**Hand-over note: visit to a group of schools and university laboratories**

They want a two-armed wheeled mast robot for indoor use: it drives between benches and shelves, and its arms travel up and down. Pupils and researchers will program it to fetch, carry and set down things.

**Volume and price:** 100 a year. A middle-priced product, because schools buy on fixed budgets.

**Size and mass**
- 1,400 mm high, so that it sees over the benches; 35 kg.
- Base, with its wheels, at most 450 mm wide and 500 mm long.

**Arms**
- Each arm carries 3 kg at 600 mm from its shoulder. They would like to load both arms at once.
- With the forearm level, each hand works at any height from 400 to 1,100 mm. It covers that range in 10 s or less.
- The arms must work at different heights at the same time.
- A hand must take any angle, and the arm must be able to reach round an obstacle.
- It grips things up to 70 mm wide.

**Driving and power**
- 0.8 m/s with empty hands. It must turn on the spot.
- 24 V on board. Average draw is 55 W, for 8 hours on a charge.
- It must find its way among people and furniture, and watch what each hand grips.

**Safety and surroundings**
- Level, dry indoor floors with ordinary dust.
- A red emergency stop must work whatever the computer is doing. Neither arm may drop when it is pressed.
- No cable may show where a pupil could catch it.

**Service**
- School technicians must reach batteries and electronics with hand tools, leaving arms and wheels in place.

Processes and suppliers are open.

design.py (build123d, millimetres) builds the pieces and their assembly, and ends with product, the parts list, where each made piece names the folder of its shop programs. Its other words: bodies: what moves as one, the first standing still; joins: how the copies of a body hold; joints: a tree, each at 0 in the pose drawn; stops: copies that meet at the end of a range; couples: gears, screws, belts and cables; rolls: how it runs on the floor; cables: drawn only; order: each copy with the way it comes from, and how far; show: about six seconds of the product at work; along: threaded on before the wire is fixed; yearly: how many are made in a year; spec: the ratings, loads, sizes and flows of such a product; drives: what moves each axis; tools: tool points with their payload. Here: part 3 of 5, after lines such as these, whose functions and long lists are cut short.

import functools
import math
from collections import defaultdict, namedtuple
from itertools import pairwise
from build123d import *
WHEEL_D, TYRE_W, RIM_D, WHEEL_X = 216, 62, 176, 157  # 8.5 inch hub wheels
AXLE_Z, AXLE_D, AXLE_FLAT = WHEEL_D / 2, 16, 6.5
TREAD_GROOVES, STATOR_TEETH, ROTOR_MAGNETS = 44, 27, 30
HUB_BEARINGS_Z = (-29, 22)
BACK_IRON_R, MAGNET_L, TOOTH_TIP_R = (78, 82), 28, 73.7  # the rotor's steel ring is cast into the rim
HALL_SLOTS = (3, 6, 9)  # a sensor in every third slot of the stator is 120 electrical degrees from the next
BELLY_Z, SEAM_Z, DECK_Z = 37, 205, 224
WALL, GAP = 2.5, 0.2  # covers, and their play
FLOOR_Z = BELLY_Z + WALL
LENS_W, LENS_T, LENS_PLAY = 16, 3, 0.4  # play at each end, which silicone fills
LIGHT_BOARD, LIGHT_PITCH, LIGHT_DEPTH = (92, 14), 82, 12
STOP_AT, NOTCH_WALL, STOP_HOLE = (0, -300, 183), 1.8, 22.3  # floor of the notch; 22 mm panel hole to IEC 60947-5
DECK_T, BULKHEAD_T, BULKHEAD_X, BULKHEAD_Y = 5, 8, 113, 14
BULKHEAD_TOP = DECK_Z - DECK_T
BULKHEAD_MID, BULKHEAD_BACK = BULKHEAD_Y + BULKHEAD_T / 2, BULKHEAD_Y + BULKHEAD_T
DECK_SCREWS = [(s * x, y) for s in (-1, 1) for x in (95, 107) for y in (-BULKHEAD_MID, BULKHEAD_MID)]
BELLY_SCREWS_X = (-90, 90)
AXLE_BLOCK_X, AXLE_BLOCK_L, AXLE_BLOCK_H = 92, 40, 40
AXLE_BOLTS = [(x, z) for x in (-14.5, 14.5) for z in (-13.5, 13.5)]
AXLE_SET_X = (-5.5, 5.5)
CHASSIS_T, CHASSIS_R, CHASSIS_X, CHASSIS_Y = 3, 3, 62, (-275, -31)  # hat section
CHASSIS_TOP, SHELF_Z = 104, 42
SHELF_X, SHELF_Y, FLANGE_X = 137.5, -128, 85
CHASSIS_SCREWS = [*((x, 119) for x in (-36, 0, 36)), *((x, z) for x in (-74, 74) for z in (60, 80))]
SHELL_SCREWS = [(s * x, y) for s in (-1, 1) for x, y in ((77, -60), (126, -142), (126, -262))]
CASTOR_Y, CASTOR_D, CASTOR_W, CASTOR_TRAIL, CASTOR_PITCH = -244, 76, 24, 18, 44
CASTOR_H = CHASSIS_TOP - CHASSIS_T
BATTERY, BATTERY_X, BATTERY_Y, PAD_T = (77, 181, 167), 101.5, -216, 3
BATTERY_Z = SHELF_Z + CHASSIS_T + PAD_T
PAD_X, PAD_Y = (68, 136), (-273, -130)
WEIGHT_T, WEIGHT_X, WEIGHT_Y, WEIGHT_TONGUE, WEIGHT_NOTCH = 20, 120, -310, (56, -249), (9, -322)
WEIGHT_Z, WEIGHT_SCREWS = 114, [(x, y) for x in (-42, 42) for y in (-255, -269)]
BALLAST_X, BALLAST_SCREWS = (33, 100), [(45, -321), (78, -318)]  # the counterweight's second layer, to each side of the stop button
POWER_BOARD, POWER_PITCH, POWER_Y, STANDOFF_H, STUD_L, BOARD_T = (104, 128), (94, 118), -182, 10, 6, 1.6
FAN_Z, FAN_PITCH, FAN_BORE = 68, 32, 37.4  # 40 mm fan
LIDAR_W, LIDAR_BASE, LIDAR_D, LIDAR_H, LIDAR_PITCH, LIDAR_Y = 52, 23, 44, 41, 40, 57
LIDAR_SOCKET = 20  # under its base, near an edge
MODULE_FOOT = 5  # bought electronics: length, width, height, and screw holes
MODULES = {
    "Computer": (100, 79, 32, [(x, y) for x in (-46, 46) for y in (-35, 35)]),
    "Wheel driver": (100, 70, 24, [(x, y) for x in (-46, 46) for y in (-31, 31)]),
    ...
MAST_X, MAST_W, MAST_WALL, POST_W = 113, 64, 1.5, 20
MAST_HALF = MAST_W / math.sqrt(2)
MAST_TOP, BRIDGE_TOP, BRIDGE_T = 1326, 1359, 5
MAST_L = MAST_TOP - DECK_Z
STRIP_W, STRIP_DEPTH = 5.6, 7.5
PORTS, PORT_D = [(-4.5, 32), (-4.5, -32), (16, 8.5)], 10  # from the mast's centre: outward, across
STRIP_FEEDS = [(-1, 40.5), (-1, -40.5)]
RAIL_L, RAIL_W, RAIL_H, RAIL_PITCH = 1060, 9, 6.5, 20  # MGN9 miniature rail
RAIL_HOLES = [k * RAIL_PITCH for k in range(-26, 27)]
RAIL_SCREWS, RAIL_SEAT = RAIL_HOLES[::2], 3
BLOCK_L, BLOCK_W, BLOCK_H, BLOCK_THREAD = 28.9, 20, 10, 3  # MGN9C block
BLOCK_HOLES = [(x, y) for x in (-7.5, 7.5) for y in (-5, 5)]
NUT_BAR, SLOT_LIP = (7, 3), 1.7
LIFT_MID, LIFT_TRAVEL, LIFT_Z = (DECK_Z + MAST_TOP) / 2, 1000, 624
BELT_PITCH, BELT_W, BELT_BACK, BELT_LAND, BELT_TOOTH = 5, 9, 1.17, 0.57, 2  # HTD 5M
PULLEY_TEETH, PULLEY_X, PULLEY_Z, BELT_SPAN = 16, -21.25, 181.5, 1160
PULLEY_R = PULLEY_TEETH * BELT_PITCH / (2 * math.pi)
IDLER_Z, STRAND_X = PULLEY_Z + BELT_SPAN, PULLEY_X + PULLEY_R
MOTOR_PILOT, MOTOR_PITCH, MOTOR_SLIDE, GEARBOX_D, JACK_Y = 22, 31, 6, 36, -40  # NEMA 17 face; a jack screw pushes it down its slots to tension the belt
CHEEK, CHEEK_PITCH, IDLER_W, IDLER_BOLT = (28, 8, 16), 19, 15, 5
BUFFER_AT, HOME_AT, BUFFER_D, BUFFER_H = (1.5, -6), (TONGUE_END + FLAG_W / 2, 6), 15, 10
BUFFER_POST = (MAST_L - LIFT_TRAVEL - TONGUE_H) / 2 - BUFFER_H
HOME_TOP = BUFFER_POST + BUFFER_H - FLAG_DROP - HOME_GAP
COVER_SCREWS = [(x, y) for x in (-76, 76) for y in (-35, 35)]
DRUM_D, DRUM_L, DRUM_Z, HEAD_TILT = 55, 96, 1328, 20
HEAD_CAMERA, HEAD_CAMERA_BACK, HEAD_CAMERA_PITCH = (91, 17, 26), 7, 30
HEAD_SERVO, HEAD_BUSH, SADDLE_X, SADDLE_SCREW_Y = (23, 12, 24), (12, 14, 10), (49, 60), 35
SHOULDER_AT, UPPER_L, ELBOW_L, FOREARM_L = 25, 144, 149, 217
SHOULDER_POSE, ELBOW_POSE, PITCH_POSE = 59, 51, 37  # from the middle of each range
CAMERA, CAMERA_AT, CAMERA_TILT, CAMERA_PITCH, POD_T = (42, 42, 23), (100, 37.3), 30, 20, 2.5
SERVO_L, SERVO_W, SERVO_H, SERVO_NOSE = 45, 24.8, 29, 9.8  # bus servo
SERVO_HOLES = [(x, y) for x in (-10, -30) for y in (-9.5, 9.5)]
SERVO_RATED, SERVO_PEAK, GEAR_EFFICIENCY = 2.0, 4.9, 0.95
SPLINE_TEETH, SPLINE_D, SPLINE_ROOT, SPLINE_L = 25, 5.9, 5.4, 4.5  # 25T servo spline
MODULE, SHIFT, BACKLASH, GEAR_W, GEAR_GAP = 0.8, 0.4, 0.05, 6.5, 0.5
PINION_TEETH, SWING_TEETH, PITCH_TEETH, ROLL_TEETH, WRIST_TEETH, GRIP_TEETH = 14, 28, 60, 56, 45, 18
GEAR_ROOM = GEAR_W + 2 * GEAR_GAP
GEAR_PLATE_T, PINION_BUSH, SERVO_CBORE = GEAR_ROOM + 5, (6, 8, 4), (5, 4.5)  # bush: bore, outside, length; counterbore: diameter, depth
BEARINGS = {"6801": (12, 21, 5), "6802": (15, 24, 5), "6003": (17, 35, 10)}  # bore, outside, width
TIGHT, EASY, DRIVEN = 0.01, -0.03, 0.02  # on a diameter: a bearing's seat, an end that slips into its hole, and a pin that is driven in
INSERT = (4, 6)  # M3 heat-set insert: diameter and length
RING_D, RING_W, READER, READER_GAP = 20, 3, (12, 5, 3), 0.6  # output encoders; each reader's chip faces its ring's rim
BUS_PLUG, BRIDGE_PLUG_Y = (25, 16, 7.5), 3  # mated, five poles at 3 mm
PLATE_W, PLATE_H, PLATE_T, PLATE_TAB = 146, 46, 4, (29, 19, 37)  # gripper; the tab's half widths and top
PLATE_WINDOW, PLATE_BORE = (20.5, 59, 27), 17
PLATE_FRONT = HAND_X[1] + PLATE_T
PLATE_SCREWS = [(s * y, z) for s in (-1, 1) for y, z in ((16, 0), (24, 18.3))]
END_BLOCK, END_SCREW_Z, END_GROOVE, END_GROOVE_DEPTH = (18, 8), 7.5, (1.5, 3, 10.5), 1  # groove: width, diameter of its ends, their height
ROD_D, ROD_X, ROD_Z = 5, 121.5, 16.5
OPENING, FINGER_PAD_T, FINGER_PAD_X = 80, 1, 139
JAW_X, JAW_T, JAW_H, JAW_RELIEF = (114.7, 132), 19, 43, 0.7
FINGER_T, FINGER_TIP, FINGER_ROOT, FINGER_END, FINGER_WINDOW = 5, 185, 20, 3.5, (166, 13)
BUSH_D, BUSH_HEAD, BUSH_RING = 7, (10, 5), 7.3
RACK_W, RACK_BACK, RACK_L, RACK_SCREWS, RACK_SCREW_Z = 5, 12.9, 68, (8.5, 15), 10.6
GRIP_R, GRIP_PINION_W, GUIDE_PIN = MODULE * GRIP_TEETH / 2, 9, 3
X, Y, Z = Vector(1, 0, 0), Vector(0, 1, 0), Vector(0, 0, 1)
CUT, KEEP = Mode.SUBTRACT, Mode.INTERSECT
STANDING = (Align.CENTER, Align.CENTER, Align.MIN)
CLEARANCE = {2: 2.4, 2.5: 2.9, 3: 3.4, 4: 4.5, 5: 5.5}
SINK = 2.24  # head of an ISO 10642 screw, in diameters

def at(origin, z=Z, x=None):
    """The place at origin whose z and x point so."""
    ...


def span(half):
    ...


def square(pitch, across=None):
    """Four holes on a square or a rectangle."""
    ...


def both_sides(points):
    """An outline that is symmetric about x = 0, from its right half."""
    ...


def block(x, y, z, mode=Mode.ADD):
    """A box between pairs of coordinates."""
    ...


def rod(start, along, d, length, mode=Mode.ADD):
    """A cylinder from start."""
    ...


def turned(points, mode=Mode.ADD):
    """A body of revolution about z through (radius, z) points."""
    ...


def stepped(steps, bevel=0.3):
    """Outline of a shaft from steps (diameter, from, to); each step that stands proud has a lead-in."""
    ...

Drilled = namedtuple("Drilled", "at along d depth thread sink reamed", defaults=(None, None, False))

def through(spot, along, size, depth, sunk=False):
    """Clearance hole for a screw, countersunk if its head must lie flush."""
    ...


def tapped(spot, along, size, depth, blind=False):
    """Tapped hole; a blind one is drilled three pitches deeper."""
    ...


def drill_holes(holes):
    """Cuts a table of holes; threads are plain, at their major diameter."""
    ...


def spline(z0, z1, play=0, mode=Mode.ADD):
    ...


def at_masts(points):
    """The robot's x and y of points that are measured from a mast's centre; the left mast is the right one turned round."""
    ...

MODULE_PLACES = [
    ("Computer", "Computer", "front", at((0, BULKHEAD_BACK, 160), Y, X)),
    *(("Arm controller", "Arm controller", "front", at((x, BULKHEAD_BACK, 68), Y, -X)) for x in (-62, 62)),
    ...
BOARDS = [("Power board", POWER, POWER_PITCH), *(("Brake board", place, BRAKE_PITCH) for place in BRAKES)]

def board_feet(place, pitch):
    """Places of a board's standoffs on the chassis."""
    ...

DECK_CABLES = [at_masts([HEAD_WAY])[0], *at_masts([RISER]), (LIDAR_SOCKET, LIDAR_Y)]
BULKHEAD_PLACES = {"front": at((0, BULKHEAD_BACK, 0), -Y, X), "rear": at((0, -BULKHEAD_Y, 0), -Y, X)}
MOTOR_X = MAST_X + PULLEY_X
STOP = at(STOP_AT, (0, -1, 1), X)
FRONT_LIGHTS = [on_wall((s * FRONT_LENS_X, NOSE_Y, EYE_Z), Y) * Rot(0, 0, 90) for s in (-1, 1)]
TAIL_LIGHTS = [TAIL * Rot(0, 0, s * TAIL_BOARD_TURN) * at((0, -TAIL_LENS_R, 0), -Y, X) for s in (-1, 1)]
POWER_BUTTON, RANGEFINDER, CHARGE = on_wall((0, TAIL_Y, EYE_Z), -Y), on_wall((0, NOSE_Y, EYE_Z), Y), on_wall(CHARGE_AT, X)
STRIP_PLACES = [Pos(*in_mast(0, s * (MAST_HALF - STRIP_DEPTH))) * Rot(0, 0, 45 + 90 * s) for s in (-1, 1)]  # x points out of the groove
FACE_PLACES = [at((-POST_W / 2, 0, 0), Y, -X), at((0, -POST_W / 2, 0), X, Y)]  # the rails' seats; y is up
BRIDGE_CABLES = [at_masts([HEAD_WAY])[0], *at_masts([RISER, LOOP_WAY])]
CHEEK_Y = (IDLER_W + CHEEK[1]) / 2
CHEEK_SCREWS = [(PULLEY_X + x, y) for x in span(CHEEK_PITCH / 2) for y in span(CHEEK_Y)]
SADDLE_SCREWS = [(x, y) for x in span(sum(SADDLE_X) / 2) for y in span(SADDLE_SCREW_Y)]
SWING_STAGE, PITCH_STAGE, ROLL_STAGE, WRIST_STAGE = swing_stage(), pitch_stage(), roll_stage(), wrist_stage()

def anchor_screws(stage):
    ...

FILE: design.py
# The plate's own x and y are the hand's y and z.
def plate_outline():
    foot, top, high = PLATE_TAB
    y0, y1, height = PLATE_WINDOW
    with BuildSketch() as face:
        RectangleRounded(PLATE_W, PLATE_H, 1)
        Polygon(*both_sides([(foot, PLATE_H / 2), (top, high)]), align=None)
        with Locations(((y0 + y1) / 2, 0), (-(y0 + y1) / 2, 0)):
            RectangleRounded(y1 - y0, height, 2, mode=CUT)
        Circle(PLATE_BORE / 2, mode=CUT)
    return face.sketch


END_Y = (PLATE_W - END_BLOCK[1]) / 2
GUIDE_PIN_Z = RACK_BACK + 0.1 + GUIDE_PIN / 2

PLATE_SERVO_SCREWS = [(y, -x) for x, y in SERVO_HOLES[2:]]
PLATE_HOLES = [
    *(through((y, z, PLATE_T), -Z, 3, PLATE_T) for y, z in PLATE_SCREWS),
    *(through((y, z, PLATE_T), -Z, 2.5, PLATE_T) for y, z in PLATE_SERVO_SCREWS),
    *(through((y, z, 0), Z, 3, PLATE_T, sunk=True) for y in span(END_Y) for z in span(END_SCREW_Z)),
    Drilled((0, PLATE_SERVO_SCREWS[0][1], PLATE_T), -Z, 3, PLATE_T),
    *(Drilled((0, z, PLATE_T), -Z, GUIDE_PIN - DRIVEN, PLATE_T, reamed=True) for z in span(GUIDE_PIN_Z)),
]


def make_gripper_plate():
    with BuildPart() as plate:
        extrude(plate_outline(), PLATE_T)
        drill_holes(PLATE_HOLES)
    return plate.part


END_BLOCK_HOLES = [
    *(Drilled((0, 0, z), X, 2.5, END_BLOCK[0], thread=(3, 8)) for z in span(END_SCREW_Z)),
    *(Drilled((ROD_X - PLATE_FRONT, END_BLOCK[1] / 2, z), -Y, ROD_D - DRIVEN, END_BLOCK[1], sink=ROD_D + 0.6, reamed=True) for z in span(ROD_Z)),
]


def make_end_block():
    with BuildPart() as end:
        block((0, END_BLOCK[0]), span(END_BLOCK[1] / 2), span(PLATE_H / 2))
        with BuildSketch(Plane.XZ.offset(END_BLOCK[1] / 2)):  # on its outer face
            width, d, height = END_GROOVE
            with Locations((ROD_X - PLATE_FRONT, 0)):
                Rectangle(width, 2 * height)
                with GridLocations(0, 2 * height, 1, 2):
                    Circle(d / 2)
        extrude(amount=-END_GROOVE_DEPTH, mode=CUT)
        drill_holes(END_BLOCK_HOLES)
    return end.part


# A jaw's x and z are the hand's; y = 0 is its gripping face, and its rack lies above.
JAW_HOLES = {
    "+Y": [Drilled((ROD_X, JAW_T, z), -Y, BUSH_D, JAW_T, sink=BUSH_D + 0.6, reamed=True) for z in span(ROD_Z)],
    "+X": [Drilled((JAW_X[0], y, RACK_SCREW_Z), X, 2.7, JAW_X[1] - JAW_X[0]) for y in RACK_SCREWS],
}


def jaw_outline():
    (back, front), h = JAW_X, JAW_H / 2
    with BuildSketch() as side:
        Polygon((back, h), (back, 4), (back + JAW_RELIEF, -4), (back + JAW_RELIEF, -h), (front - 4, -h), (front, -FINGER_ROOT),
                (FINGER_TIP, -FINGER_END), (FINGER_TIP, FINGER_END), (front, FINGER_ROOT), (front - 4, h), align=None)
    return side.sketch


def finger_window():
    tip, half = FINGER_WINDOW
    with BuildSketch() as window:
        Polygon((JAW_X[1], -half - 2), (tip, -4.2), (tip, 4.2), (JAW_X[1], half + 2), align=None)
        fillet(window.vertices(), 3.2)
    return window.sketch


def make_jaw():
    with BuildPart() as jaw:
        with BuildSketch(Plane.XZ):
            add(jaw_outline())
            add(finger_window(), mode=CUT)
        extrude(amount=JAW_T, dir=Y)
        block((JAW_X[1], FINGER_TIP), (FINGER_T, JAW_T), span(JAW_H), CUT)
        drill_holes(sum(JAW_HOLES.values(), []))
    return jaw.part


def finger_pad_outline():
    """A V along both legs of the finger, so that a load can't turn in the grip."""
    start = FINGER_PAD_X
    half = FINGER_END + (FINGER_TIP - start) * (FINGER_ROOT - FINGER_END) / (FINGER_TIP - JAW_X[1])
    with BuildSketch() as face:
        Polygon((start, -half), (FINGER_TIP, -FINGER_END), (FINGER_TIP, FINGER_END), (start, half), align=None)
        fillet(face.vertices(), 1)
        add(finger_window(), mode=CUT)
    return face.sketch


def make_finger_pad():
    with BuildPart() as pad:
        extrude(finger_pad_outline(), FINGER_PAD_T)
    return pad.part


BUSH_BORE, BUSH_END = ROD_D + 0.1, JAW_T + BUSH_HEAD[1]
BUSH_OUTLINE = [  # its ring springs out past the gripping face
    (0, -0.8), (BUSH_D / 2 - 0.1, -0.8), (BUSH_RING / 2, -0.4), (BUSH_RING / 2, -0.3), (BUSH_D / 2 + 0.025, 0),
    (BUSH_D / 2 + 0.025, JAW_T), (BUSH_HEAD[0] / 2, JAW_T), (BUSH_HEAD[0] / 2, BUSH_END), (0, BUSH_END),
]


def make_jaw_bush():
    with BuildPart() as bush:
        turned(BUSH_OUTLINE)
        Hole(BUSH_BORE / 2)
    return bush.part


RACK_PITCH = math.pi * MODULE
RACK_GAPS = [-OPENING / 2 - FINGER_PAD_T + k * RACK_PITCH for k in range(-2, 20)]  # a gap lies over the pinion when the jaws are open
RACK_HOLES = [tapped((JAW_X[0], y, RACK_SCREW_Z), -X, 2.5, RACK_W) for y in RACK_SCREWS]


def make_rack():
    """In its jaw's coordinates; the teeth point down."""
    slope, tip, root = math.tan(math.radians(20)), GRIP_R - MODULE, GRIP_R + 1.25 * MODULE
    half = RACK_PITCH / 4 + BACKLASH / 2
    gap = [(s * (half + (GRIP_R - z) * slope), z) for s, z in ((-1, tip), (1, tip), (1, root), (-1, root))]
    with BuildPart() as rack:
        block((JAW_X[0] - RACK_W, JAW_X[0]), (JAW_T - RACK_L, JAW_T), (tip, RACK_BACK))
        with BuildSketch(Plane.YZ.offset(JAW_X[0])):
            with Locations(*((y, 0) for y in RACK_GAPS)):
                Polygon(*gap, align=None)
        extrude(amount=-RACK_W, mode=CUT)
        drill_holes(RACK_HOLES)
    return rack.part


def make_guide_rod():
    with BuildPart() as guide:
        turned(stepped([(ROD_D, 0, PLATE_W)]))
    return guide.part


# ---------------------------------------------------------------- bought: screws and bearings
def hex_socket(z, across, depth):
    with BuildSketch(Plane.XY.offset(z)) as socket:
        RegularPolygon(across / 2, 6, major_radius=False)
    extrude(socket.sketch, -depth, mode=CUT)


def make_cap_screw(d, length):  # ISO 4762
    head = {2: 3.8, 2.5: 4.5, 3: 5.5, 4: 7, 5: 8.5}[d] / 2
    with BuildPart() as screw:
        turned([(0, -length), (d / 2, -length), (d / 2, 0), (head, 0), (head, d), (0, d)])
        hex_socket(d, 0.8 * d, 0.55 * d)
    return screw.part


def make_button_screw(d, length):  # ISO 7380
    with BuildPart() as screw:
        turned([(0, -length), (d / 2, -length), (d / 2, 0), (0.95 * d, 0), (0.95 * d, 0.1 * d), (0.75 * d, 0.38 * d), (0.4 * d, 0.55 * d), (0, 0.55 * d)])
        hex_socket(0.55 * d, 0.62 * d, 0.35 * d)
    return screw.part


def make_sunk_screw(d, length):  # ISO 10642
    with BuildPart() as screw:
        turned([(0, -length), (d / 2, -length), (d / 2, (1 - SINK) * d / 2), (SINK * d / 2, 0), (0, 0)])
        hex_socket(0, 0.62 * d, 0.4 * d)
    return screw.part


def make_set_screw(d, length):  # ISO 4026
    with BuildPart() as screw:
        turned([(0, -length), (0.38 * d, -length), (d / 2, 0.12 * d - length), (d / 2, 0), (0, 0)])
        hex_socket(0, d / 2, 0.4 * d)
    return screw.part


def make_tapping_screw(d, length):
    with BuildPart() as screw:
        turned([(0, -length), (0.1 * d, -length), (d / 2, 0.8 * d - length), (d / 2, 0), (0.95 * d, 0), (0.95 * d, 0.48 * d), (0.62 * d, 0.83 * d), (0, 0.83 * d)])
        with Locations((0, 0, 0.83 * d)), PolarLocations(0, 2, angular_range=180):
            Box(d, 0.2 * d, 0.7 * d, mode=CUT)
    return screw.part


def make_pin(d, length):
    with BuildPart() as pin:
        turned(stepped([(d, 0, length)]))
    return pin.part


def make_ring(bore, outside, width):
    with BuildPart() as ring:
        Cylinder(outside / 2, width, align=STANDING)
        Hole(bore / 2)
    return ring.part


def make_insert():
    with BuildPart() as insert:
        rod((0, 0, 0), -Z, *INSERT)
        Hole(1.5)
    return insert.part


def make_inner_ring(size):
    bore, outside, width = BEARINGS[size]
    return make_ring(bore, bore + 0.32 * (outside - bore), width)


def make_outer_ring(size):
    """With its balls and seals, which stand back from the faces."""
    bore, outside, width = BEARINGS[size]
    seal, race, r = (bore + 0.33 * (outside - bore)) / 2, (bore + 0.72 * (outside - bore)) / 2, outside / 2
    with BuildPart() as ring:
        turned([(seal, 0.3), (race, 0.3), (race, 0), (r, 0), (r, width), (race, width), (race, width - 0.3), (seal, width - 0.3)])
    return ring.part


def make_nut(d, across, height):
    with BuildPart() as nut:
        with BuildSketch():
            RegularPolygon(across / 2, 6, major_radius=False)
            Circle(d / 2, mode=CUT)
        extrude(amount=height)
    return nut.part


def make_lock_nut():  # ISO 7040 M5
    with BuildPart() as nut:
        add(make_nut(5, 8, 4.7))
        turned([(2.5, 4.7), (3.75, 4.7), (3.2, 6.2), (2.5, 6.2)])
    return nut.part


def make_standoff(d, across, height, depth, stud=STUD_L):
    with BuildPart() as post:
        add(make_nut(d, across, height))
        rod((0, 0, -stud), Z, d, stud + height - depth)
    return post.part


def make_cable_tie():
    """Through a hole of the tongue at the origin, and round the cables under it."""
    with BuildPart() as tie:
        with BuildSketch(Plane.YZ):
            with Locations((0, -6.2)):
                RectangleRounded(5.3, 11.8, 1)
                RectangleRounded(3.7, 10.2, 0.2, mode=CUT)
        extrude(amount=1.25, both=True)
        block(span(2.35), span(2.5), (-14.9, -11.3))
    return tie.part


# ---------------------------------------------------------------- bought: hub wheel and castor
# A wheel's z points outward from the middle of its tyre, and its y is up.
def tyre_body(shrink):
    r, w = WHEEL_D / 2 - shrink, TYRE_W / 2
    with BuildPart() as body:
        with BuildSketch(Plane.XZ):
            with BuildLine():
                Polyline((r - 15, w), (RIM_D / 2, w - 1), (RIM_D / 2, 1 - w), (r - 15, -w))
                ThreePointArc((r - 15, -w), (r - 6.5, 4.5 - w), (r - 2, 15 - w))
                ThreePointArc((r - 2, 15 - w), (r, 0), (r - 2, w - 15))
                ThreePointArc((r - 2, w - 15), (r - 6.5, w - 4.5), (r - 15, w))
            make_face()
        revolve(axis=Axis.Z)
    return body.part


def make_tyre():
    with BuildPart() as groove:
        with BuildSketch(Plane.YZ.offset(RIM_D / 2)):
            with BuildLine():
                ThreePointArc((-5, -28), (3, 0), (-5, 28))
                ThreePointArc((-3.4, -28), (4.6, 0), (-3.4, 28))
                Line((-5, -28), (-3.4, -28))
                Line((-5, 28), (-3.4, 28))
            make_face()
        extrude(amount=WHEEL_D / 2, dir=X)
        add(tyre_body(1.6).rotate(Axis.Z, 90), mode=CUT)
    with BuildPart() as tyre:
        add(tyre_body(0))
        with PolarLocations(0, TREAD_GROOVES, start_angle=2):
            add(groove.part, mode=CUT)
    return tyre.part


def make_hub_rim():
    r, seat = RIM_D / 2, HUB_BEARINGS_Z[1]
    with BuildPart() as rim:
        with BuildSketch(Plane.XZ):
            with BuildLine():
                Polyline((66, 36.5), (67.5, 35.5), (69, 37), (r - 1, 31), (r, 30), (r, -26), (80, -26), (80, 27), (66, 32), (22, 34), (22, seat),
                         (17.5, seat), (17.5, seat + 10), (15, seat + 10), (15, 35), (0, 35), (0, 39.5))
                RadiusArc((0, 39.5), (66, 36.5), 730)
            make_face()
        revolve(axis=Axis.Z)
        Cylinder(BACK_IRON_R[1], MAGNET_L, mode=CUT)
    return rim.part


def make_hub_cover():
    r, seat = RIM_D / 2, HUB_BEARINGS_Z[0]
    with BuildPart() as cover:
        turned([(12, seat - 2), (24, seat - 2), (28, -29), (r, -29), (r, -26), (22, -26), (22, seat + 10), (17.5, seat + 10), (17.5, seat), (12, seat)])
        with Locations((0, 0, -31)), PolarLocations(r - 4.5, 6):
            Cylinder(3.5, 2, align=STANDING)  # heads of its screws
    return cover.part


def make_hub_magnets():
    with BuildPart() as ring:
        with BuildSketch():
            Circle(BACK_IRON_R[1])
            Circle(BACK_IRON_R[0], mode=CUT)
            with PolarLocations(77, ROTOR_MAGNETS):
                Rectangle(2.8, 14.5)
        extrude(amount=MAGNET_L / 2, both=True)
    return ring.part


AXLE_COLLAR_Z = AXLE_BLOCK_X + AXLE_BLOCK_L / 2 - WHEEL_X
AXLE_END_Z = AXLE_COLLAR_Z - AXLE_BLOCK_L + 2


def make_hub_stator():
    """Hollow axle, spider and laminations."""
    inner, outer = HUB_BEARINGS_Z
    with BuildPart() as stator:
        turned(stepped([(AXLE_D - 0.04, AXLE_END_Z, AXLE_COLLAR_Z), (21, AXLE_COLLAR_Z, inner - 3), (17, inner - 3, inner + 10), (22, inner + 10, outer), (17, outer, outer + 10)]))
        block(span(AXLE_D), (-AXLE_D, -AXLE_FLAT), (AXLE_END_Z, AXLE_COLLAR_Z - 4), CUT)
        with BuildSketch():
            Circle(56)
            Circle(50, mode=CUT)
            with PolarLocations(64, STATOR_TEETH):
                Rectangle(19, 6)
            with PolarLocations(TOOTH_TIP_R, STATOR_TEETH):
                Rectangle(2, 14)
        extrude(amount=13, both=True)
        with PolarLocations(28, 3):
            Box(48, 16, 4)
        rod((0, 0, AXLE_END_Z), Z, 8, -AXLE_END_Z - 6, CUT)
        rod((0, 0, -10), Y, 7, 12, CUT)
    return stator.part


def make_hub_winding():
    with BuildPart() as coil:
        with BuildSketch(Plane.YZ.offset(57)):
            RectangleRounded(12.4, 34, 5)
            Rectangle(6, 26, mode=CUT)
        extrude(amount=15)
    with BuildPart() as winding:
        with PolarLocations(0, STATOR_TEETH):
            add(coil.part)
        turned([(55, 14), (58.5, 14), (58.5, 16.5), (55, 16.5)])
    return winding.part


def make_hall_board():
    """An arc that lies on the coils; its sensors stand between the teeth's tips, at the air gap."""
    pitch, coils = 360 / STATOR_TEETH, -17
    with BuildPart() as board:
        with BuildSketch(Plane.XZ.rotated((0, 0, HALL_SLOTS[0] * pitch))):
            with Locations((TOOTH_TIP_R + 1, coils)):
                Rectangle(13, BOARD_T, align=Align.MAX)
        revolve(axis=Axis.Z, revolution_arc=(HALL_SLOTS[-1] + 1 - HALL_SLOTS[0]) * pitch)
        with Locations(*(Rot(0, 0, (slot + 0.5) * pitch) * Pos(TOOTH_TIP_R, 0, coils) for slot in HALL_SLOTS)):
            Box(1.5, 2.8, 8, align=STANDING)
    return board.part


def make_castor_plate():
    with BuildPart() as plate:
        with BuildSketch():
            RectangleRounded(60, 60, 6)
            with Locations(*square(CASTOR_PITCH)):
                Circle(CLEARANCE[5] / 2, mode=CUT)
        extrude(amount=-2.5)
        turned([(0, 0), (21, 0), (21, -7), (4, -7), (4, -13.2), (7, -13.2), (7, -15), (0, -15)])
    return plate.part


def make_castor_fork():
    axle = CASTOR_D / 2 - CASTOR_H
    with BuildPart() as fork:
        with BuildSketch(Plane.YZ) as side:
            Polygon((15, -12), (-19, -12), (-CASTOR_TRAIL - 9, axle - 8), (-CASTOR_TRAIL + 8, axle - 8), align=None)
            fillet(side.vertices().group_by(Axis.Y)[0], 7)
        extrude(amount=CASTOR_W / 2 + 3, both=True)
        block(span(CASTOR_W / 2 + 0.5), span(CASTOR_D), (-CASTOR_H, -12), CUT)
        turned([(4.1, -7.05), (21, -7.05), (21, -13.1), (4.1, -13.1)])
        rod((-CASTOR_W / 2 - 5, -CASTOR_TRAIL, axle), X, 8, CASTOR_W + 10)
    return fork.part


def make_castor_wheel():
    with BuildPart() as wheel:
        Cylinder(CASTOR_D / 2, CASTOR_W)
        fillet(wheel.edges().filter_by(GeomType.CIRCLE), 6)
        for s in (-1, 1):
            turned([(10, s * CASTOR_W / 2), (27, s * CASTOR_W / 2), (26, s * 6), (11, s * 6)], CUT)
        Hole(4.05)
    return wheel.part


# ---------------------------------------------------------------- bought: lift
def rail_section(play):
    w, waist, h = RAIL_W / 2 + play, 3.7 + play, RAIL_H + play
    with BuildSketch(Plane.XZ) as section:
        Polygon(*both_sides([(w, -play), (w, 2.9), (waist, 3.8), (waist, 4.4), (w, 5.2), (w, h)]), align=None)
    return section.sketch


def make_rail():
    with BuildPart() as rail:
        extrude(rail_section(0), RAIL_L / 2, both=True)
        with Locations(*((0, y, RAIL_H) for y in RAIL_HOLES)):
            CounterBoreHole(1.75, 3, RAIL_H - RAIL_SEAT)
    return rail.part


def make_rail_block():
    with BuildPart() as slider:
        block(span(BLOCK_W / 2), span(BLOCK_L / 2 - 5), (2, BLOCK_H))
        block(span(BLOCK_W / 2 - 0.3), span(BLOCK_L / 2), (2, BLOCK_H - 0.4))  # end caps and wipers
        extrude(rail_section(0.05), BLOCK_L / 2, both=True, mode=CUT)
        drill_holes([Drilled((x, y, BLOCK_H), -Z, 3, BLOCK_THREAD + 0.4) for x, y in BLOCK_HOLES])
    return slider.part


def make_light_strip():
    with BuildPart() as strip:
        with BuildSketch() as section:
            Rectangle(STRIP_DEPTH - 1, STRIP_W - 0.1, align=(Align.MIN, Align.CENTER))
            fillet(section.vertices().group_by(Axis.X)[-1], 2.2)
        extrude(amount=MAST_L)
    return strip.part


def make_lift_motor():
    """Gearbox, stepper, brake and encoder; z = 0 is the mounting face."""
    with BuildPart() as motor:
        turned(stepped([(36, -100, -88), (39, -88, -66), (30, -66, -28), (GEARBOX_D, -28, 0), (MOTOR_PILOT, 0, 2)]))
        for z, length in ((0, 8), (-28, 38)):
            with BuildSketch(Plane.XY.offset(z)) as frame:
                Rectangle(42, 42)
                chamfer(frame.vertices(), 3)
            extrude(amount=-length)
        rod((0, 0, 2), -Z, 8.1, 20, CUT)
        drill_holes([Drilled((x, y, 0), -Z, 3, 6) for x, y in square(MOTOR_PITCH)])
    return motor.part


def make_lift_motor_shaft():
    with BuildPart() as output:
        turned(stepped([(8, -17.9, BULKHEAD_BACK + 6)]))
        block((3.3, 5), span(5), (6, 30), CUT)
    return output.part


def belt_wheel():
    """Teeth and flanges about z = 0; a land lies on +x."""
    r = PULLEY_R - BELT_LAND
    with BuildSketch() as section:
        Circle(r)
        with PolarLocations(r, PULLEY_TEETH, start_angle=180 / PULLEY_TEETH):
            Polygon((0.2, 1.95), (-2.2, 1), (-2.2, -1), (0.2, -1.95), align=None, mode=CUT)
    extrude(section.sketch, 5, both=True)
    for s in (-1, 1):
        rod((0, 0, 5 * s), Z * s, 28, 1.3)


def make_belt_pulley():
    with BuildPart() as pulley:
        belt_wheel()
        rod((0, 0, -13.5), Z, 17, 8)
        Hole(4)
        rod((0, 0, -10), X, 4, 9, CUT)
    return pulley.part


def make_idler_wheel():
    with BuildPart() as wheel:
        belt_wheel()
        Hole(4.05)
    return wheel.part


def make_idler_sleeve():
    with BuildPart() as sleeve:
        turned(stepped([(10, -IDLER_W / 2, -6.4), (8, -6.4, 6.4), (10, 6.4, IDLER_W / 2)], 0.2))
        Hole(IDLER_BOLT / 2 + 0.02)
    return sleeve.part


def make_belt():
    """About pulleys at the origin and at y = BELT_SPAN."""
    half_turn = PULLEY_TEETH * BELT_PITCH / 2

    def point(s, out):
        upper, s = divmod(s, BELT_SPAN + half_turn)
        turn, r = max(0, s - BELT_SPAN) / PULLEY_R, PULLEY_R + out
        x, y = r * math.cos(turn), min(s, BELT_SPAN) + r * math.sin(turn)
        return (-x, BELT_SPAN - y) if upper else (x, y)

    tooth = [(-1.7, -BELT_LAND), (-0.9, -BELT_LAND - BELT_TOOTH), (0.9, -BELT_LAND - BELT_TOOTH), (1.7, -BELT_LAND)]
    teeth = 2 * BELT_SPAN // BELT_PITCH + PULLEY_TEETH
    with BuildPart() as belt:
        with BuildSketch():
            with Locations((0, BELT_SPAN / 2)):
                SlotCenterToCenter(BELT_SPAN, 2 * (PULLEY_R + BELT_BACK), rotation=90)
            Polygon(*(point((k + 0.5) * BELT_PITCH + s, out) for k in range(teeth) for s, out in tooth), align=None, mode=CUT)
        extrude(amount=BELT_W / 2, both=True)
    return belt.part


def make_buffer():
    with BuildPart() as buffer:
        rod((0, 0, 0), Z, BUFFER_D, BUFFER_H)
        rod((0, 0, 0), -Z, 4, 10)
    return buffer.part


def make_home_switch():
    with BuildPart() as switch:
        turned(stepped([(5, -14, -10), (8, -10, HOME_TOP)]))
    return switch.part


# ---------------------------------------------------------------- bought: servos and sensors
def make_servo():
    with BuildPart() as case:
        block((SERVO_NOSE - SERVO_L, SERVO_NOSE), span(SERVO_W / 2), (-SERVO_H, 0))
        fillet(case.edges().filter_by(Axis.Z), 2)
        rod((0, 0, 0), -Z, 8.1, 12, CUT)
        for s in (-1, 1):
            block((-24, -16), (s * 7.4, s * SERVO_W), (-6, 0), CUT)  # keyed bus sockets, in and out
        drill_holes([Drilled((x, y, z), way, 2.5, 5) for x, y in SERVO_HOLES for z, way in ((0, -Z), (-SERVO_H, Z))])
    return case.part


def make_servo_output():
    with BuildPart() as output:
        rod((0, 0, 0), -Z, 8, 11.95)
        spline(0, SPLINE_L)
        rod((0, 0, SPLINE_L), -Z, 3, 7, CUT)
    return output.part


def make_head_servo():
    length, thick, tall = HEAD_SERVO
    with BuildPart() as case:
        block((thick / 2 - length, thick / 2), span(thick / 2), (-tall, 0))
        fillet(case.edges().filter_by(Axis.Z), 1)
        rod((0, 0, 0), -Z, 5.1, 8, CUT)
    return case.part


def make_head_servo_output():
    with BuildPart() as output:
        rod((0, 0, -7.95), Z, 5, 12.95)
        for s in (-1, 1):
            block(span(3), (2 * s, 3 * s), (0.5, 5), CUT)
        rod((0, 0, 5), -Z, 2, 5, CUT)
    return output.part


def make_encoder_reader():
    with BuildPart() as reader:
        Box(*READER[:2], 1.6, align=STANDING)
        Box(4, 4, READER[2], align=STANDING)
    return reader.part


def make_bus_plug():
    length, width, thickness = BUS_PLUG
    with BuildPart() as pair:
        Box(*BUS_PLUG)
        for s in (-1, 1):  # the latch stands in the middle of its top
            block(span(length / 2), (2.5 * s, (width / 2 - 2) * s), (thickness / 2 - 2, thickness), CUT)
    return pair.part


def make_lidar():
    with BuildPart() as lidar:
        with BuildSketch():
            RectangleRounded(LIDAR_W, LIDAR_W, 6)
        extrude(amount=LIDAR_BASE)
        chamfer(lidar.edges().group_by(Axis.Z)[0], 2.5)
        fillet(lidar.edges().group_by(Axis.Z)[-1], 1)
        rod((0, 0, 0), Z, LIDAR_D, LIDAR_H)
        fillet(lidar.edges().group_by(Axis.Z)[-1], 1.5)
        drill_holes([Drilled((x, y, 0), Z, 2.5, 6) for x, y in square(LIDAR_PITCH)])
        block(span(4), (-LIDAR_SOCKET - 2, 2 - LIDAR_SOCKET), (0, 6), CUT)
    return lidar.part


def camera(width, height, depth, lenses, pitch):
    """z = 0 is its back."""
    with BuildSketch() as face:
        RectangleRounded(width, height, 4)
    extrude(face.sketch, depth)
    drill_holes([Drilled((x, 0, depth), -Z, d, 0.6) for x, d in lenses])
    drill_holes([Drilled((x, 0, 0), Z, 3, 4.5) for x in span(pitch / 2)])


def make_head_camera():
    with BuildPart() as body:
        camera(HEAD_CAMERA[0], HEAD_CAMERA[2], HEAD_CAMERA[1], [(-28, 13), (-9, 12), (3, 6), (28, 13)], HEAD_CAMERA_PITCH)
    return body.part


def make_wrist_camera():
    with BuildPart() as body:
        camera(*CAMERA, [(-9, 8), (9, 8)], CAMERA_PITCH)
        fillet(body.faces().sort_by(Axis.Z)[-1].outer_wire().edges(), 2)
    return body.part


# ---------------------------------------------------------------- bought: supply and controls
def make_battery():
    w, length, h = BATTERY
    with BuildPart() as battery:
        Box(*BATTERY, align=STANDING)
        fillet(battery.edges().filter_by(Axis.Z), 4)
        for s in (-1, 1):
            block((s * 16, s * w), (length / 2 - 26, length), (h - 12, h), CUT)
            rod((s * 27, length / 2 - 13, h - 12), Z, 12, 6)  # terminals
    return battery.part


def make_battery_strap():
    front, back = (BATTERY_Y + s * BATTERY[1] / 2 for s in (1, -1))
    top = BATTERY_Z + BATTERY[2]
    with BuildPart() as strap:
        with BuildSketch(Plane.YZ):
            inside = Polygon((front, top), (back, top), (back, BATTERY_Z), (CHASSIS_Y[0], SHELF_Z), (SHELF_Y, SHELF_Z), (front, BATTERY_Z), align=None)
            offset(amount=1.2)
            add(inside, mode=CUT)
        extrude(amount=10, both=True)
    return strap.part


def module_base(kind):
    """Board or flange on its feet."""
    length, width, _, holes = MODULES[kind]
    block(span(length / 2), span(width / 2), (MODULE_FOOT - 1.6, MODULE_FOOT))
    for x, y in holes:
        rod((x, y, 0), Z, 6, MODULE_FOOT)
    drill_holes([through((x, y, 0), Z, 3, MODULE_FOOT) for x, y in holes])


def heat_sink(x, y, z):
    block(x, y, z)
    with Locations((sum(x) / 2, sum(y) / 2, z[1])), GridLocations(0, 4, 1, int((y[1] - y[0]) / 4) - 1):
        Box(x[1] - x[0], 2.4, z[1] - z[0], mode=CUT)


def make_computer():
    with BuildPart() as unit:
        module_base("Computer")
        heat_sink((-35, 35), (-24, 20), (MODULE_FOOT, MODULES["Computer"][2]))
        with Locations((0, 31, MODULE_FOOT)), GridLocations(19, 0, 4, 1):
            Box(15, 17, 15, align=STANDING)  # three cameras' coaxial sockets, and the network's
        block((-38, 38), (-39, -33), (MODULE_FOOT, MODULE_FOOT + 7))  # keyed sockets: supply, CAN, serial lines and inputs
    return unit.part


def make_driver(kind):
    """Heat sink, capacitors and a row of plugs."""
    length, width, height, _ = MODULES[kind]
    with BuildPart() as unit:
        module_base(kind)
        heat_sink((9 - length / 2, 4), (3 - width / 2, width / 2 - 12), (MODULE_FOOT, height - 4))
        with Locations((length / 4 - 0.5, -5, MODULE_FOOT)), GridLocations(0, width / 4 + 1, 1, 2):
            Cylinder(width / 8, height - MODULE_FOOT, align=STANDING)
        block((9 - length / 2, length / 2 - 9), (width / 2 - 8, width / 2), (MODULE_FOOT, MODULE_FOOT + 9))
    return unit.part


def make_converter():
    length, width, height, _ = MODULES["Converter"]
    with BuildPart() as unit:
        module_base("Converter")
        heat_sink(span(length / 2 - 9), span(width / 2), (0, height))
    return unit.part


def make_inertial_sensor():
    with BuildPart() as unit:
        module_base("Inertial sensor")
        block(span(5), span(7), (MODULE_FOOT, MODULES["Inertial sensor"][2]))
    return unit.part


def make_fuse_holder():
    _, width, height, _ = MODULES["Fuse holder"]
    with BuildPart() as unit:
        module_base("Fuse holder")
        block(span(14), span(width / 2), (0, height))
    return unit.part


def make_fan():
    with BuildPart() as fan:
        with BuildSketch():
            RectangleRounded(40, 40, 3.5)
            Circle(FAN_BORE / 2, mode=CUT)
            Circle(10.5)
            with Locations(*square(FAN_PITCH)):
                Circle(1.75, mode=CUT)
        extrude(amount=10)
        with Locations((0, 0, 1)), PolarLocations(14.5, 3):
            Box(10, 3, 2)
        with Locations((0, 0, 6)), PolarLocations(13.8, 7):
            Box(8, 8, 0.9, rotation=(38, 0, 0))
    return fan.part


def make_panel_barrel(length):
    """M12 x 0.75 barrel of a button, rangefinder or socket; z = 0 is the panel's face."""
    with BuildPart() as barrel:
        turned([(0, -length), (5, -length), (5, -12), (6, -12), (6, 0), (7, 0), (7, 0.5), (6.3, 1.2), (4.8, 1.2), (4.8, 0.6), (4.4, 0.6), (4.4, 1.2), (0, 1.2)])
    return barrel.part


def make_charge_socket():
    with BuildPart() as socket:
        add(make_panel_barrel(16))
        turned([(1.25, -8), (2.9, -8), (2.9, 2), (1.25, 2)], CUT)
    return socket.part


def make_stop_body():
    with BuildPart() as body:
        turned([(0, -13), (11, -13), (11, 0), (14.7, 0), (14.7, 9), (13.5, 11), (9.1, 11), (9.1, 4), (0, 4)])
    return body.part


def make_stop_head():
    with BuildPart() as head:
        with BuildSketch(Plane.XZ):
            with BuildLine():
                Polyline((0, 35), (0, 9), (9, 9), (9, 23), (18.5, 27), (20, 28.5), (20, 31.5), (18.5, 33))
                RadiusArc((18.5, 33), (0, 35), -86)
            make_face()
        revolve(axis=Axis.Z)
    return head.part


def make_stop_contacts():
    with BuildPart() as contacts:
        block(span(14.7), span(14.7), (-19, -13.5))
        turned([(11, -13.5), (14.7, -13.5), (14.7, -NOTCH_WALL), (11, -NOTCH_WALL)])  # screws on the barrel like a nut
        for s in (-1, 1):
            block((s * 0.2, s * 10), span(19), (-47, -19))
    return contacts.part


# ---------------------------------------------------------------- assembly: copies and steps
PLACES, BODIES, WHERE, STANDARD = defaultdict(list), defaultdict(list), {}, {}
JOINS, JOINTS, STOPS, COUPLES, DRIVES, TOOLS, CABLES = [], [], [], [], [], [], []
SCREW_KINDS = {"Cap screw": "ISO4762 M", "Button screw": "ISO7380 M", "Countersunk screw": "ISO10642 M", "Set screw": "ISO4026 M", "Tapping screw": "TAPPING "}
SIDES = {"left": -1, "right": 1}
HOME, OVER = Location(), Rot(180, 0, 0)


def copy_of(piece, place, body="frame"):
    """Adds a copy of a piece to a body, and gives its name."""
    PLACES[piece].append(place)
    name = f"{piece}-{len(PLACES[piece])}"
    BODIES[body].append(name)
    WHERE[name] = place
    return name


def point(place, *local):
    return [round(v, 3) for v in (place * Pos(*local)).position]


def direction(place, local):
    return [round(v, 6) for v in (place * Pos(local)).position - place.position]


def put(copies, place=HOME, way=Z, travel=60):
    """One step of the order: the copies come from this way of a place."""
    return {"put": [copies] if isinstance(copies, str) else copies, "from": direction(place, way), "travel": travel}


def first(copies):
    return {"put": [copies] if isinstance(copies, str) else copies}


def fit(piece, place, body="frame", way=Z, travel=60):
    return put(copy_of(piece, place, body), place, way, travel)


def group(name, steps, place=HOME, way=Z, travel=60):
    """Built on the bench, then put in as one."""
    return [{"group": name, "steps": steps}, put(f"@{name}", place, way, travel)]


def screws(kind, d, length, places, body="frame", travel=4):
    """Screws of one size that point the same way."""
    piece = f"{kind} {SCREW_KINDS[kind].split(' ')[1]}{d}x{length}"
    if kind in ("Button screw", "Set screw") or (kind, d) == ("Countersunk screw", 3) or (d, length) in ((3, 8), (5, 10)):  # too short to keep their preload by themselves
        piece += " with nylon patch"
    STANDARD[piece] = {"bought": f"{SCREW_KINDS[kind]}{d}x{length}"}
    places = list(places)
    return put([copy_of(piece, place, body) for place in places], places[0], Z, length + travel)


def joined(step, other, how):
    JOINS.extend([name, other, how] for name in step["put"])
    return step


def pin(d, length, place, body, holders, way=Z):
    STANDARD[f"Dowel pin {d}x{length}"] = {"bought": f"ISO2338 {d}x{length}"}
    step = fit(f"Dowel pin {d}x{length}", place, body, way, length + 4)
    JOINS.extend([step["put"][0], holder, "press"] for holder in holders)
    return step


def bearing(size, place, shaft_copy, shaft_body, housing_body, exposed=False):
    """Both rings; the inner one is pressed on its shaft. One that dirt reaches through a joint's gap has two rubber seals."""
    kind = f"{size} 2RS" if exposed else size
    rings = [copy_of(f"Bearing {kind} {ring} ring", place, body) for ring, body in (("inner", shaft_body), ("outer", housing_body))]
    JOINS.append([rings[0], shaft_copy, "press"])
    return rings


def joint(name, on, place, axis, limits=None, kind="hinge", moves=None, **words):
    JOINTS.append({"name": name, "type": kind, "on": on, "moves": moves or name, "at": point(place, 0, 0, 0), "axis": direction(place, axis), **words})
    if limits:
        JOINTS[-1]["range"] = list(limits)


def drive(name, by, rated, peak, speed, **words):
    DRIVES.append({"joint": name, "by": list(by), "rated": round(rated, 1), "peak": round(peak, 1), "speed": speed, **words})


def corner(s):
    """A mast's own coordinates."""
    return Pos(s * (MAST_X + MAST_HALF), 0, 0) * Rot(0, 0, 45 - 90 * s)


def tower(s):
    """From a mast's centre: x outward, y across."""
    return Pos(s * MAST_X, 0, 0) * Rot(0, 0, 90 - 90 * s)


@functools.cache
def arm_places(s):
    """Carriage, upper link, elbow link, fork (and forearm), wrist (and hand)."""
    carriage = corner(s) * Pos(0, 0, LIFT_Z)
    link = carriage * Pos(SHOULDER_AT, SHOULDER_AT, 0) * Rot(0, 0, 45 + s * SHOULDER_POSE)
    elbow = link * Pos(UPPER_L, 0, 0) * Rot(0, 0, s * ELBOW_POSE)
    fork = elbow * Pos(ELBOW_L, 0, 0) * Rot(0, PITCH_POSE, 0)
    return carriage, link, elbow, fork, fork * Pos(FOREARM_L, 0, 0) * Rot(0, -PITCH_POSE, 0)


# ---------------------------------------------------------------- assembly: base and masts
def bushes(piece, spots, z, plate):
    """They line the cables' holes in a plate."""
    return joined(put([copy_of(piece, Pos(x, y, z)) for x, y in spots], travel=10), plate, "press")


def buffer_steps(place):
    return [fit("Buffer post", place), fit("Buffer", place * Pos(0, 0, BUFFER_POST))]

def frame_steps():
    steps = [first(copy_of("Rear bulkhead", BULKHEAD_PLACES["rear"]))]
    steps += [fit("Axle block", Pos(s * AXLE_BLOCK_X, 0, AXLE_Z) * Rot(0, 0, 90 - 90 * s), way=Y * s) for s in (-1, 1)]
    steps += [
        fit("Front bulkhead", BULKHEAD_PLACES["front"], way=-Z),
        screws("Cap screw", 5, 45, (at((s * AXLE_BLOCK_X + x, BULKHEAD_BACK, AXLE_Z + z), Y) for s in (-1, 1) for x, z in AXLE_BOLTS)),
        fit("Deck plate", Pos(0, 0, BULKHEAD_TOP)),
        screws("Countersunk screw", 4, 12, (Pos(x, y, DECK_Z) for x, y in DECK_SCREWS)),
        bushes("Cable bush", DECK_CABLES, BULKHEAD_TOP, "Deck plate-1"),
        bushes("Feed bush", at_masts(STRIP_FEEDS), BULKHEAD_TOP, "Deck plate-1"),
        fit("Lidar", Pos(0, LIDAR_Y, DECK_Z) * Rot(0, 0, 90)),
        screws("Cap screw", 2.5, 10, (Pos(x, LIDAR_Y + y, BULKHEAD_TOP) * OVER for x, y in square(LIDAR_PITCH))),
    ]
    for s in (-1, 1):
        steps += buffer_steps(tower(s) * Pos(*BUFFER_AT, DECK_Z))
        steps += [fit(piece, tower(s) * Pos(*HOME_AT, DECK_Z)) for piece in ("Home switch", "Lock nut")]
    return steps


def mast_steps(side, s):
    steps = [first(copy_of("Mast", corner(s) * Pos(0, 0, DECK_Z)))]
    for face in FACE_PLACES:
        seat = corner(s) * Pos(0, 0, LIFT_MID) * face
        steps += [
            fit("Nut bar", seat * Pos(0, 0, -SLOT_LIP - NUT_BAR[1]), way=Y, travel=MAST_L),
            fit("Rail", seat),
            screws("Cap screw", 3, 8, (seat * Pos(0, y, RAIL_SEAT) for y in RAIL_SCREWS)),  # nipped up; tightened behind the carriage, as the other rail's seat lines this one up
        ]
    for k, strip in enumerate(STRIP_PLACES):
        piece = "Front light strip" if (2 * k - 1) * s > 0 else "Rear light strip"
        steps.append(joined(fit(piece, corner(s) * Pos(0, 0, DECK_Z) * strip, way=X), steps[0]["put"][0], "glue"))
    feet = [tower(s) * Pos(*port, BULKHEAD_TOP) * OVER for port in PORTS]
    return [*group(f"{side} mast", steps), screws("Cap screw", 5, 20, feet[:2]), screws("Countersunk screw", 5, 20, feet[2:])]


def wheel_steps(side, s):
    place, body = at((s * WHEEL_X, 0, AXLE_Z), X * s, Y * s), f"{side} wheel"
    fixed = [copy_of(piece, place) for piece in ("Hub stator", "Hub winding", "Hall board")]
    moving = [copy_of(piece, place, body) for piece in ("Hub rim", "Hub magnets", "Hub cover", "Tyre")]
    for z in HUB_BEARINGS_Z:
        fixed.append(copy_of("Hub bearing inner ring", place * Pos(0, 0, z)))
        moving.append(copy_of("Hub bearing outer ring", place * Pos(0, 0, z), body))
    joint(body, "frame", Pos(s * WHEEL_X, 0, AXLE_Z), X)
    drive(body, (fixed[0], moving[1]), 5, 15, round(math.degrees(1000 / AXLE_Z)))
    tips = (Pos(s * AXLE_BLOCK_X + x, 0, AXLE_Z - AXLE_FLAT - 12) * OVER for x in AXLE_SET_X)
    return [put(fixed + moving, place), screws("Set screw", 6, 12, tips, travel=AXLE_Z - BELLY_Z)]


def chassis_steps():
    swivel = Pos(0, CASTOR_Y, CASTOR_H)
    axle = swivel * at((0, -CASTOR_TRAIL, CASTOR_D / 2 - CASTOR_H), X)
    castor = [copy_of("Castor plate", swivel), copy_of("Castor fork", swivel, "castor swivel"), copy_of("Castor wheel", axle, "castor wheel")]
    joint("castor swivel", "frame", swivel, Z)
    joint("castor wheel", "castor swivel", axle, Z)
    return [
        fit("Chassis", HOME, way=-Y),
        screws("Cap screw", 5, 10, (at((x, -BULKHEAD_BACK - CHASSIS_T, z), -Y) for x, z in CHASSIS_SCREWS)),
        put(castor, way=-Z, travel=CASTOR_H),
        screws("Cap screw", 5, 12, (swivel * Pos(x, y, -2.5) * OVER for x, y in square(CASTOR_PITCH))),
        put([copy_of("Lock nut M5", swivel * Pos(x, y, CHASSIS_T)) for x, y in square(CASTOR_PITCH)], travel=12),
    ]


def bridge_steps():
    """Each belt's bight is drawn up between its cheeks, and the idler laid in it."""
    top, idlers = MAST_TOP + BRIDGE_T, []
    steps = [first(copy_of("Bridge plate", Pos(0, 0, MAST_TOP))), bushes("Cable bush", BRIDGE_CABLES, MAST_TOP, "Bridge plate-1")]
    for side, s in SIDES.items():
        steps += buffer_steps(tower(s) * Pos(*BUFFER_AT, MAST_TOP) * OVER)
        axis, outside = tower(s) * at((PULLEY_X, 0, IDLER_Z), Y, X), CHEEK_Y + CHEEK[1] / 2
        cheeks = [copy_of("Idler cheek", tower(s) * Pos(PULLEY_X, y, top)) for y in span(CHEEK_Y)]
        steps += [put(cheeks), screws("Cap screw", 3, 20, (tower(s) * Pos(x, y, top + CHEEK[2]) for x, y in CHEEK_SCREWS))]
        joint(f"{side} idler", "frame", axis, Z * s)
        idlers += [
            put([copy_of("Idler sleeve", axis), copy_of("Idler wheel", axis, f"{side} idler")]),
            screws("Cap screw", IDLER_BOLT, 40, [axis * Pos(0, 0, outside)]),
            fit("Lock nut M5", axis * Pos(0, 0, -outside) * OVER, travel=12),
            bus_plug("frame", "bridge", tower(s), "Bridge plate-1"),
        ]
    return [*group("bridge", steps), screws("Cap screw", 5, 20, (Pos(x, y, top) for x, y in at_masts(PORTS))), *idlers]


HEAD_AXIS = Pos(0, 0, DRUM_Z)
HEAD = HEAD_AXIS * Rot(-HEAD_TILT, 0, 0)


def head_steps():
    drum, face = copy_of("Head drum", HEAD, "head"), at((DRUM_L / 2, 0, 0), X, Y)
    back = HEAD * at((0, HEAD_CAMERA_BACK, 0), Y, X)
    servo = [copy_of("Head servo", HEAD * face, "head"), copy_of("Head servo output", HEAD_AXIS * face)]
    JOINS.append([servo[0], drum, "glue"])
    saddle_place = HEAD_AXIS * Rot(0, 0, 180)
    pivot = copy_of("Pivot saddle", saddle_place)
    steps = [
        first(drum),
        fit("Head camera", back, "head"),
        screws("Cap screw", 3, 6, (back * Pos(x, 0, -3) * OVER for x in span(HEAD_CAMERA_PITCH / 2)), "head"),
        put(servo, way=X),
        fit("Drive saddle", HEAD_AXIS, way=X),
        screws("Cap screw", 2, 8, [HEAD_AXIS * at((SADDLE_X[0] + 8, 0, 0), X)]),
        *group("head pivot", [first(pivot), joined(fit("Head bush", saddle_place * at((SADDLE_X[0], 0, 0), X)), pivot, "glue")], way=-X),
    ]
    joint("head", "frame", HEAD_AXIS, X, (HEAD_TILT - 180, HEAD_TILT))
    drive("head", servo, 0.3, 0.5, 90)
    return [*group("head", steps), screws("Cap screw", 3, 10, (Pos(x, y, MAST_TOP + BRIDGE_T + 6) for x, y in SADDLE_SCREWS))]


def bridge_cover_steps():
    steps = [
        first(copy_of("Bridge cover", Pos(0, 0, MAST_TOP))),
        fit("Lidar", Pos(0, 0, BRIDGE_TOP)),
        screws("Cap screw", 2.5, 6, (Pos(x, y, BRIDGE_TOP - 2) * OVER for x, y in square(LIDAR_PITCH))),
    ]
    return [*group("bridge cover", steps), *(screws("Tapping screw", 2.9, 13, [Pos(x, y, MAST_TOP) * OVER]) for x, y in COVER_SCREWS)]


def lift_steps(side, s):
    n, name = (s + 3) // 2, f"{side} lift"
    axis, rotor = at((s * MOTOR_X, 0, PULLEY_Z), Y, X * s), f"{side} pulley"
    face = axis * Pos(0, 0, -BULKHEAD_BACK)
    motor = [copy_of("Lift motor", face), copy_of("Lift motor shaft", face, rotor)]
    pulley, belt = copy_of("Belt pulley", axis, rotor), f"Lift belt-{n}"
    joint(rotor, "frame", axis, Z)
    COUPLES.append({"follows": rotor, "drive": name, "ratio": -s * math.degrees(1 / PULLEY_R), "between": [pulley, f"Belt clamp-{n}"], "belt": belt})
    COUPLES.append({"follows": f"{side} idler", "drive": rotor, "between": [f"Idler wheel-{n}", pulley], "belt": belt})
    drive(name, motor, 120, 170, 100, brake=True)
    return [
        put(pulley, way=Y),  # lifted while the belt's bight goes over its flange, and then left hanging in it
        put(motor, way=-Y),  # at the top of its slots, with its shaft into the pulley
        screws("Cap screw", 3, 12, (face * Pos(x, y, BULKHEAD_T) for x, y in square(MOTOR_PITCH))),
        screws("Set screw", 4, 4, [axis * at((3.3 + 4, 0, -10), X)], rotor, 20),
        screws("Set screw", 5, 25, [Pos(s * MOTOR_X, JACK_Y, PULLEY_Z + GEARBOX_D / 2 + 25)]),
    ]


def weight_steps():
    middle = Pos(0, 0, WEIGHT_Z + 1.5 * WEIGHT_T)
    return [
        put([copy_of("Spacer", Pos(x, y, CHASSIS_TOP)) for x, y in WEIGHT_SCREWS], travel=10),
        fit("Counterweight", HOME),
        screws("Cap screw", 5, 25, (Pos(x, y, CASTOR_H) * OVER for x, y in WEIGHT_SCREWS)),
        put([copy_of("Ballast", middle * Rot(0, turn, 0) * Pos(0, 0, -WEIGHT_T / 2)) for turn in (180, 0)]),
        screws("Cap screw", 5, 30, (middle * Pos(x, y, WEIGHT_T / 2) for x, y in both_sides(BALLAST_SCREWS))),
    ]


def electronics_steps():
    steps = []
    for piece, kind, plate, place in MODULE_PLACES:
        length = MODULE_FOOT + CHASSIS_T if plate == "chassis" else 10
        steps += [fit(piece, place), screws("Cap screw", 3, length, (place * Pos(x, y, MODULE_FOOT) for x, y in MODULES[kind][3]), travel=55)]
    fan = at((0, BULKHEAD_BACK, FAN_Z), Y, X)
    steps += [fit("Fan", fan), screws("Cap screw", 3, 16, (fan * Pos(x, y, 10) for x, y in square(FAN_PITCH)))]
    for piece, place, pitch in BOARDS:
        feet = board_feet(place, pitch)
        steps += [
            put([copy_of("Standoff", foot) for foot in feet], place, travel=12),
            fit(piece, place),
            screws("Cap screw", 3, 6, (foot * Pos(0, 0, STANDOFF_H + BOARD_T) for foot in feet)),
        ]
    return steps


def battery_steps():
    steps = []
    for s in (-1, 1):
        steps += [
            fit("Battery pad", Pos(s * sum(PAD_X) / 2, 0, SHELF_Z + CHASSIS_T)),
            fit("Battery", Pos(s * BATTERY_X, BATTERY_Y, BATTERY_Z), travel=200),
            {"put": [copy_of("Battery strap", Pos(s * BATTERY_X, 0, 0))], "in_place": "tied"},
        ]
        strap, battery, pad = (f"{piece}-{(s + 3) // 2}" for piece in ("Battery strap", "Battery", "Battery pad"))
        JOINS.extend([[strap, battery, "tie"], [strap, "Chassis-1", "tie"], [pad, "Chassis-1", "glue"]])
    return steps


def light_steps(light):
    back = light * Pos(0, 0, -LIGHT_DEPTH - BOARD_T)
    return [fit("Light board", back, way=-Z, travel=15), screws("Tapping screw", 2.2, 6.5, (back * Pos(x, 0, 0) * OVER for x in span(LIGHT_PITCH / 2)))]


def panel_steps(piece, place, wall=WALL):
    return [fit(piece, place, travel=30), fit("Panel nut", place * Pos(0, 0, -wall) * OVER, travel=25)]


def light_unit(name, carrier, lens, lights, cover, way):
    """A carrier with its boards is glued behind a window, and the lens into it."""
    steps = [first(carrier), *(step for light in lights for step in light_steps(light))]
    JOINS.append([carrier, cover, "glue"])
    return [*group(name, steps, way=-way, travel=20), joined(put(lens, way=way), carrier, "glue")]


def nose_steps():
    front = copy_of("Front housing", HOME)
    steps = [first(front), *panel_steps("Rangefinder", RANGEFINDER), *panel_steps("Charge socket", CHARGE)]
    for side, light in zip(SIDES, FRONT_LIGHTS):
        steps += light_unit(f"{side} front light", copy_of("Front light carrier", light), copy_of("Front lens", light * Pos(0, 0, -LENS_T)), [light], front, Y)
    return [*group("nose", steps, way=Y, travel=140), screws("Button screw", 4, 10, (Pos(x, y, BELLY_Z) * OVER for x in BELLY_SCREWS_X for y in span(BULKHEAD_MID)))]


def tail_steps():
    rear, lid = copy_of("Rear shell", HOME), copy_of("Deck lid", HOME)
    steps = [first(rear), *panel_steps("Power button", POWER_BUTTON, WALL + 0.1)]
    steps += light_unit("tail light", copy_of("Tail light carrier", HOME), copy_of("Tail lens", HOME), TAIL_LIGHTS, rear, -Y)
    stop = [copy_of("Stop button", STOP), copy_of("Stop button head", STOP, "stop button")]
    joint("stop button", "frame", STOP, Z, (-4, 0), "slide", holds_by=stop)
    JOINS.append([lid, rear, "snap"])
    return [
        *group("tail", steps, way=-Z, travel=200),
        screws("Button screw", 3, 6, (Pos(x, y, FLOOR_Z) * OVER for x, y in SHELL_SCREWS)),
        *group("lid", [first(lid), put(stop, STOP), fit("Stop contacts", STOP, way=-Z, travel=20)], travel=100),
    ]


# ---------------------------------------------------------------- assembly: arms
def geared_servo(name, piece, place, body, wheel, teeth, joint_name, on_child=False):
    """A servo with its pinion, turned to mesh with a wheel. Gives the servo's two parts and the steps that build it."""
    seen = Plane(place.inverse() * WHERE[wheel])
    away = math.degrees(math.atan2(-seen.origin.Y, -seen.origin.X))
    first_tooth = math.degrees(math.atan2(seen.x_dir.Y, seen.x_dir.X))
    ratio = teeth / PINION_TEETH
    output = place * Rot(0, 0, away + 180 + 180 / PINION_TEETH - (first_tooth - away) * ratio)
    servo = [copy_of("Servo", place, body), copy_of("Servo output", output, name)]
    pinion = copy_of(piece, output * Pos(0, 0, GEAR_GAP), name)
    joint(name, body, place, Z)
    COUPLES.append({"follows": name, "drive": joint_name, "ratio": ratio if on_child else -ratio, "between": [pinion, wheel]})
    steps = [first(servo), put(pinion, place, travel=10)]
    if piece == "Pinion":  # retaining compound takes up the spline's play
        JOINS.append([pinion, servo[1], "glue"])
    else:
        steps.append(screws("Countersunk screw", 3, 8, [output * Pos(0, 0, GEAR_GAP + GEAR_W)], name))
    return servo, steps


def servo_drive(name, servo, teeth, speed):
    gain = GEAR_EFFICIENCY * teeth / PINION_TEETH
    drive(name, servo, SERVO_RATED * gain, SERVO_PEAK * gain, speed)


def stage_steps(stage, piece, link, body, shaft_copy, shaft_body, name, speed):
    """A joint's gear plate with its shaft and servos, as one unit. Two servos on a wheel add their torques, and a bias between them takes up the backlash."""
    place = link * stage.place
    plate, floor = copy_of(piece, place, body), place * Pos(0, 0, GEAR_ROOM)
    rings = bearing(stage.bearing, floor, shaft_copy, shaft_body, body, exposed=stage is SWING_STAGE)
    JOINS.append([rings[1], plate, "press"])
    steps = [
        first(plate),
        joined(put([copy_of("Pinion bush", floor * Pos(x, y), body) for x, y in stage.pinions], place, travel=10), plate, "press"),
        put(rings, place, travel=10),
        put(shaft_copy, place, -Z),
    ]
    for k, (x, y) in enumerate(stage.pinions, 1):
        servo, built = geared_servo(f"{name} pinion {k}", "Pinion", place * Pos(x, y), body, shaft_copy, stage.teeth, name, on_child=stage is SWING_STAGE)
        servo_drive(name, servo, stage.teeth, speed)
        steps += group(f"{name} servo {k}", built, place, -Z, 20)
    return [*steps, screws("Cap screw", 2.5, 12, (place * Pos(x, y, GEAR_PLATE_T - SERVO_CBORE[1]) for x, y in stage.screws), body)]


def anchor_steps(stage, link, body):
    return [screws("Countersunk screw", 3, anchor[3], [link * spot], body) for spot, anchor in zip(anchor_screws(stage), stage.anchors)]
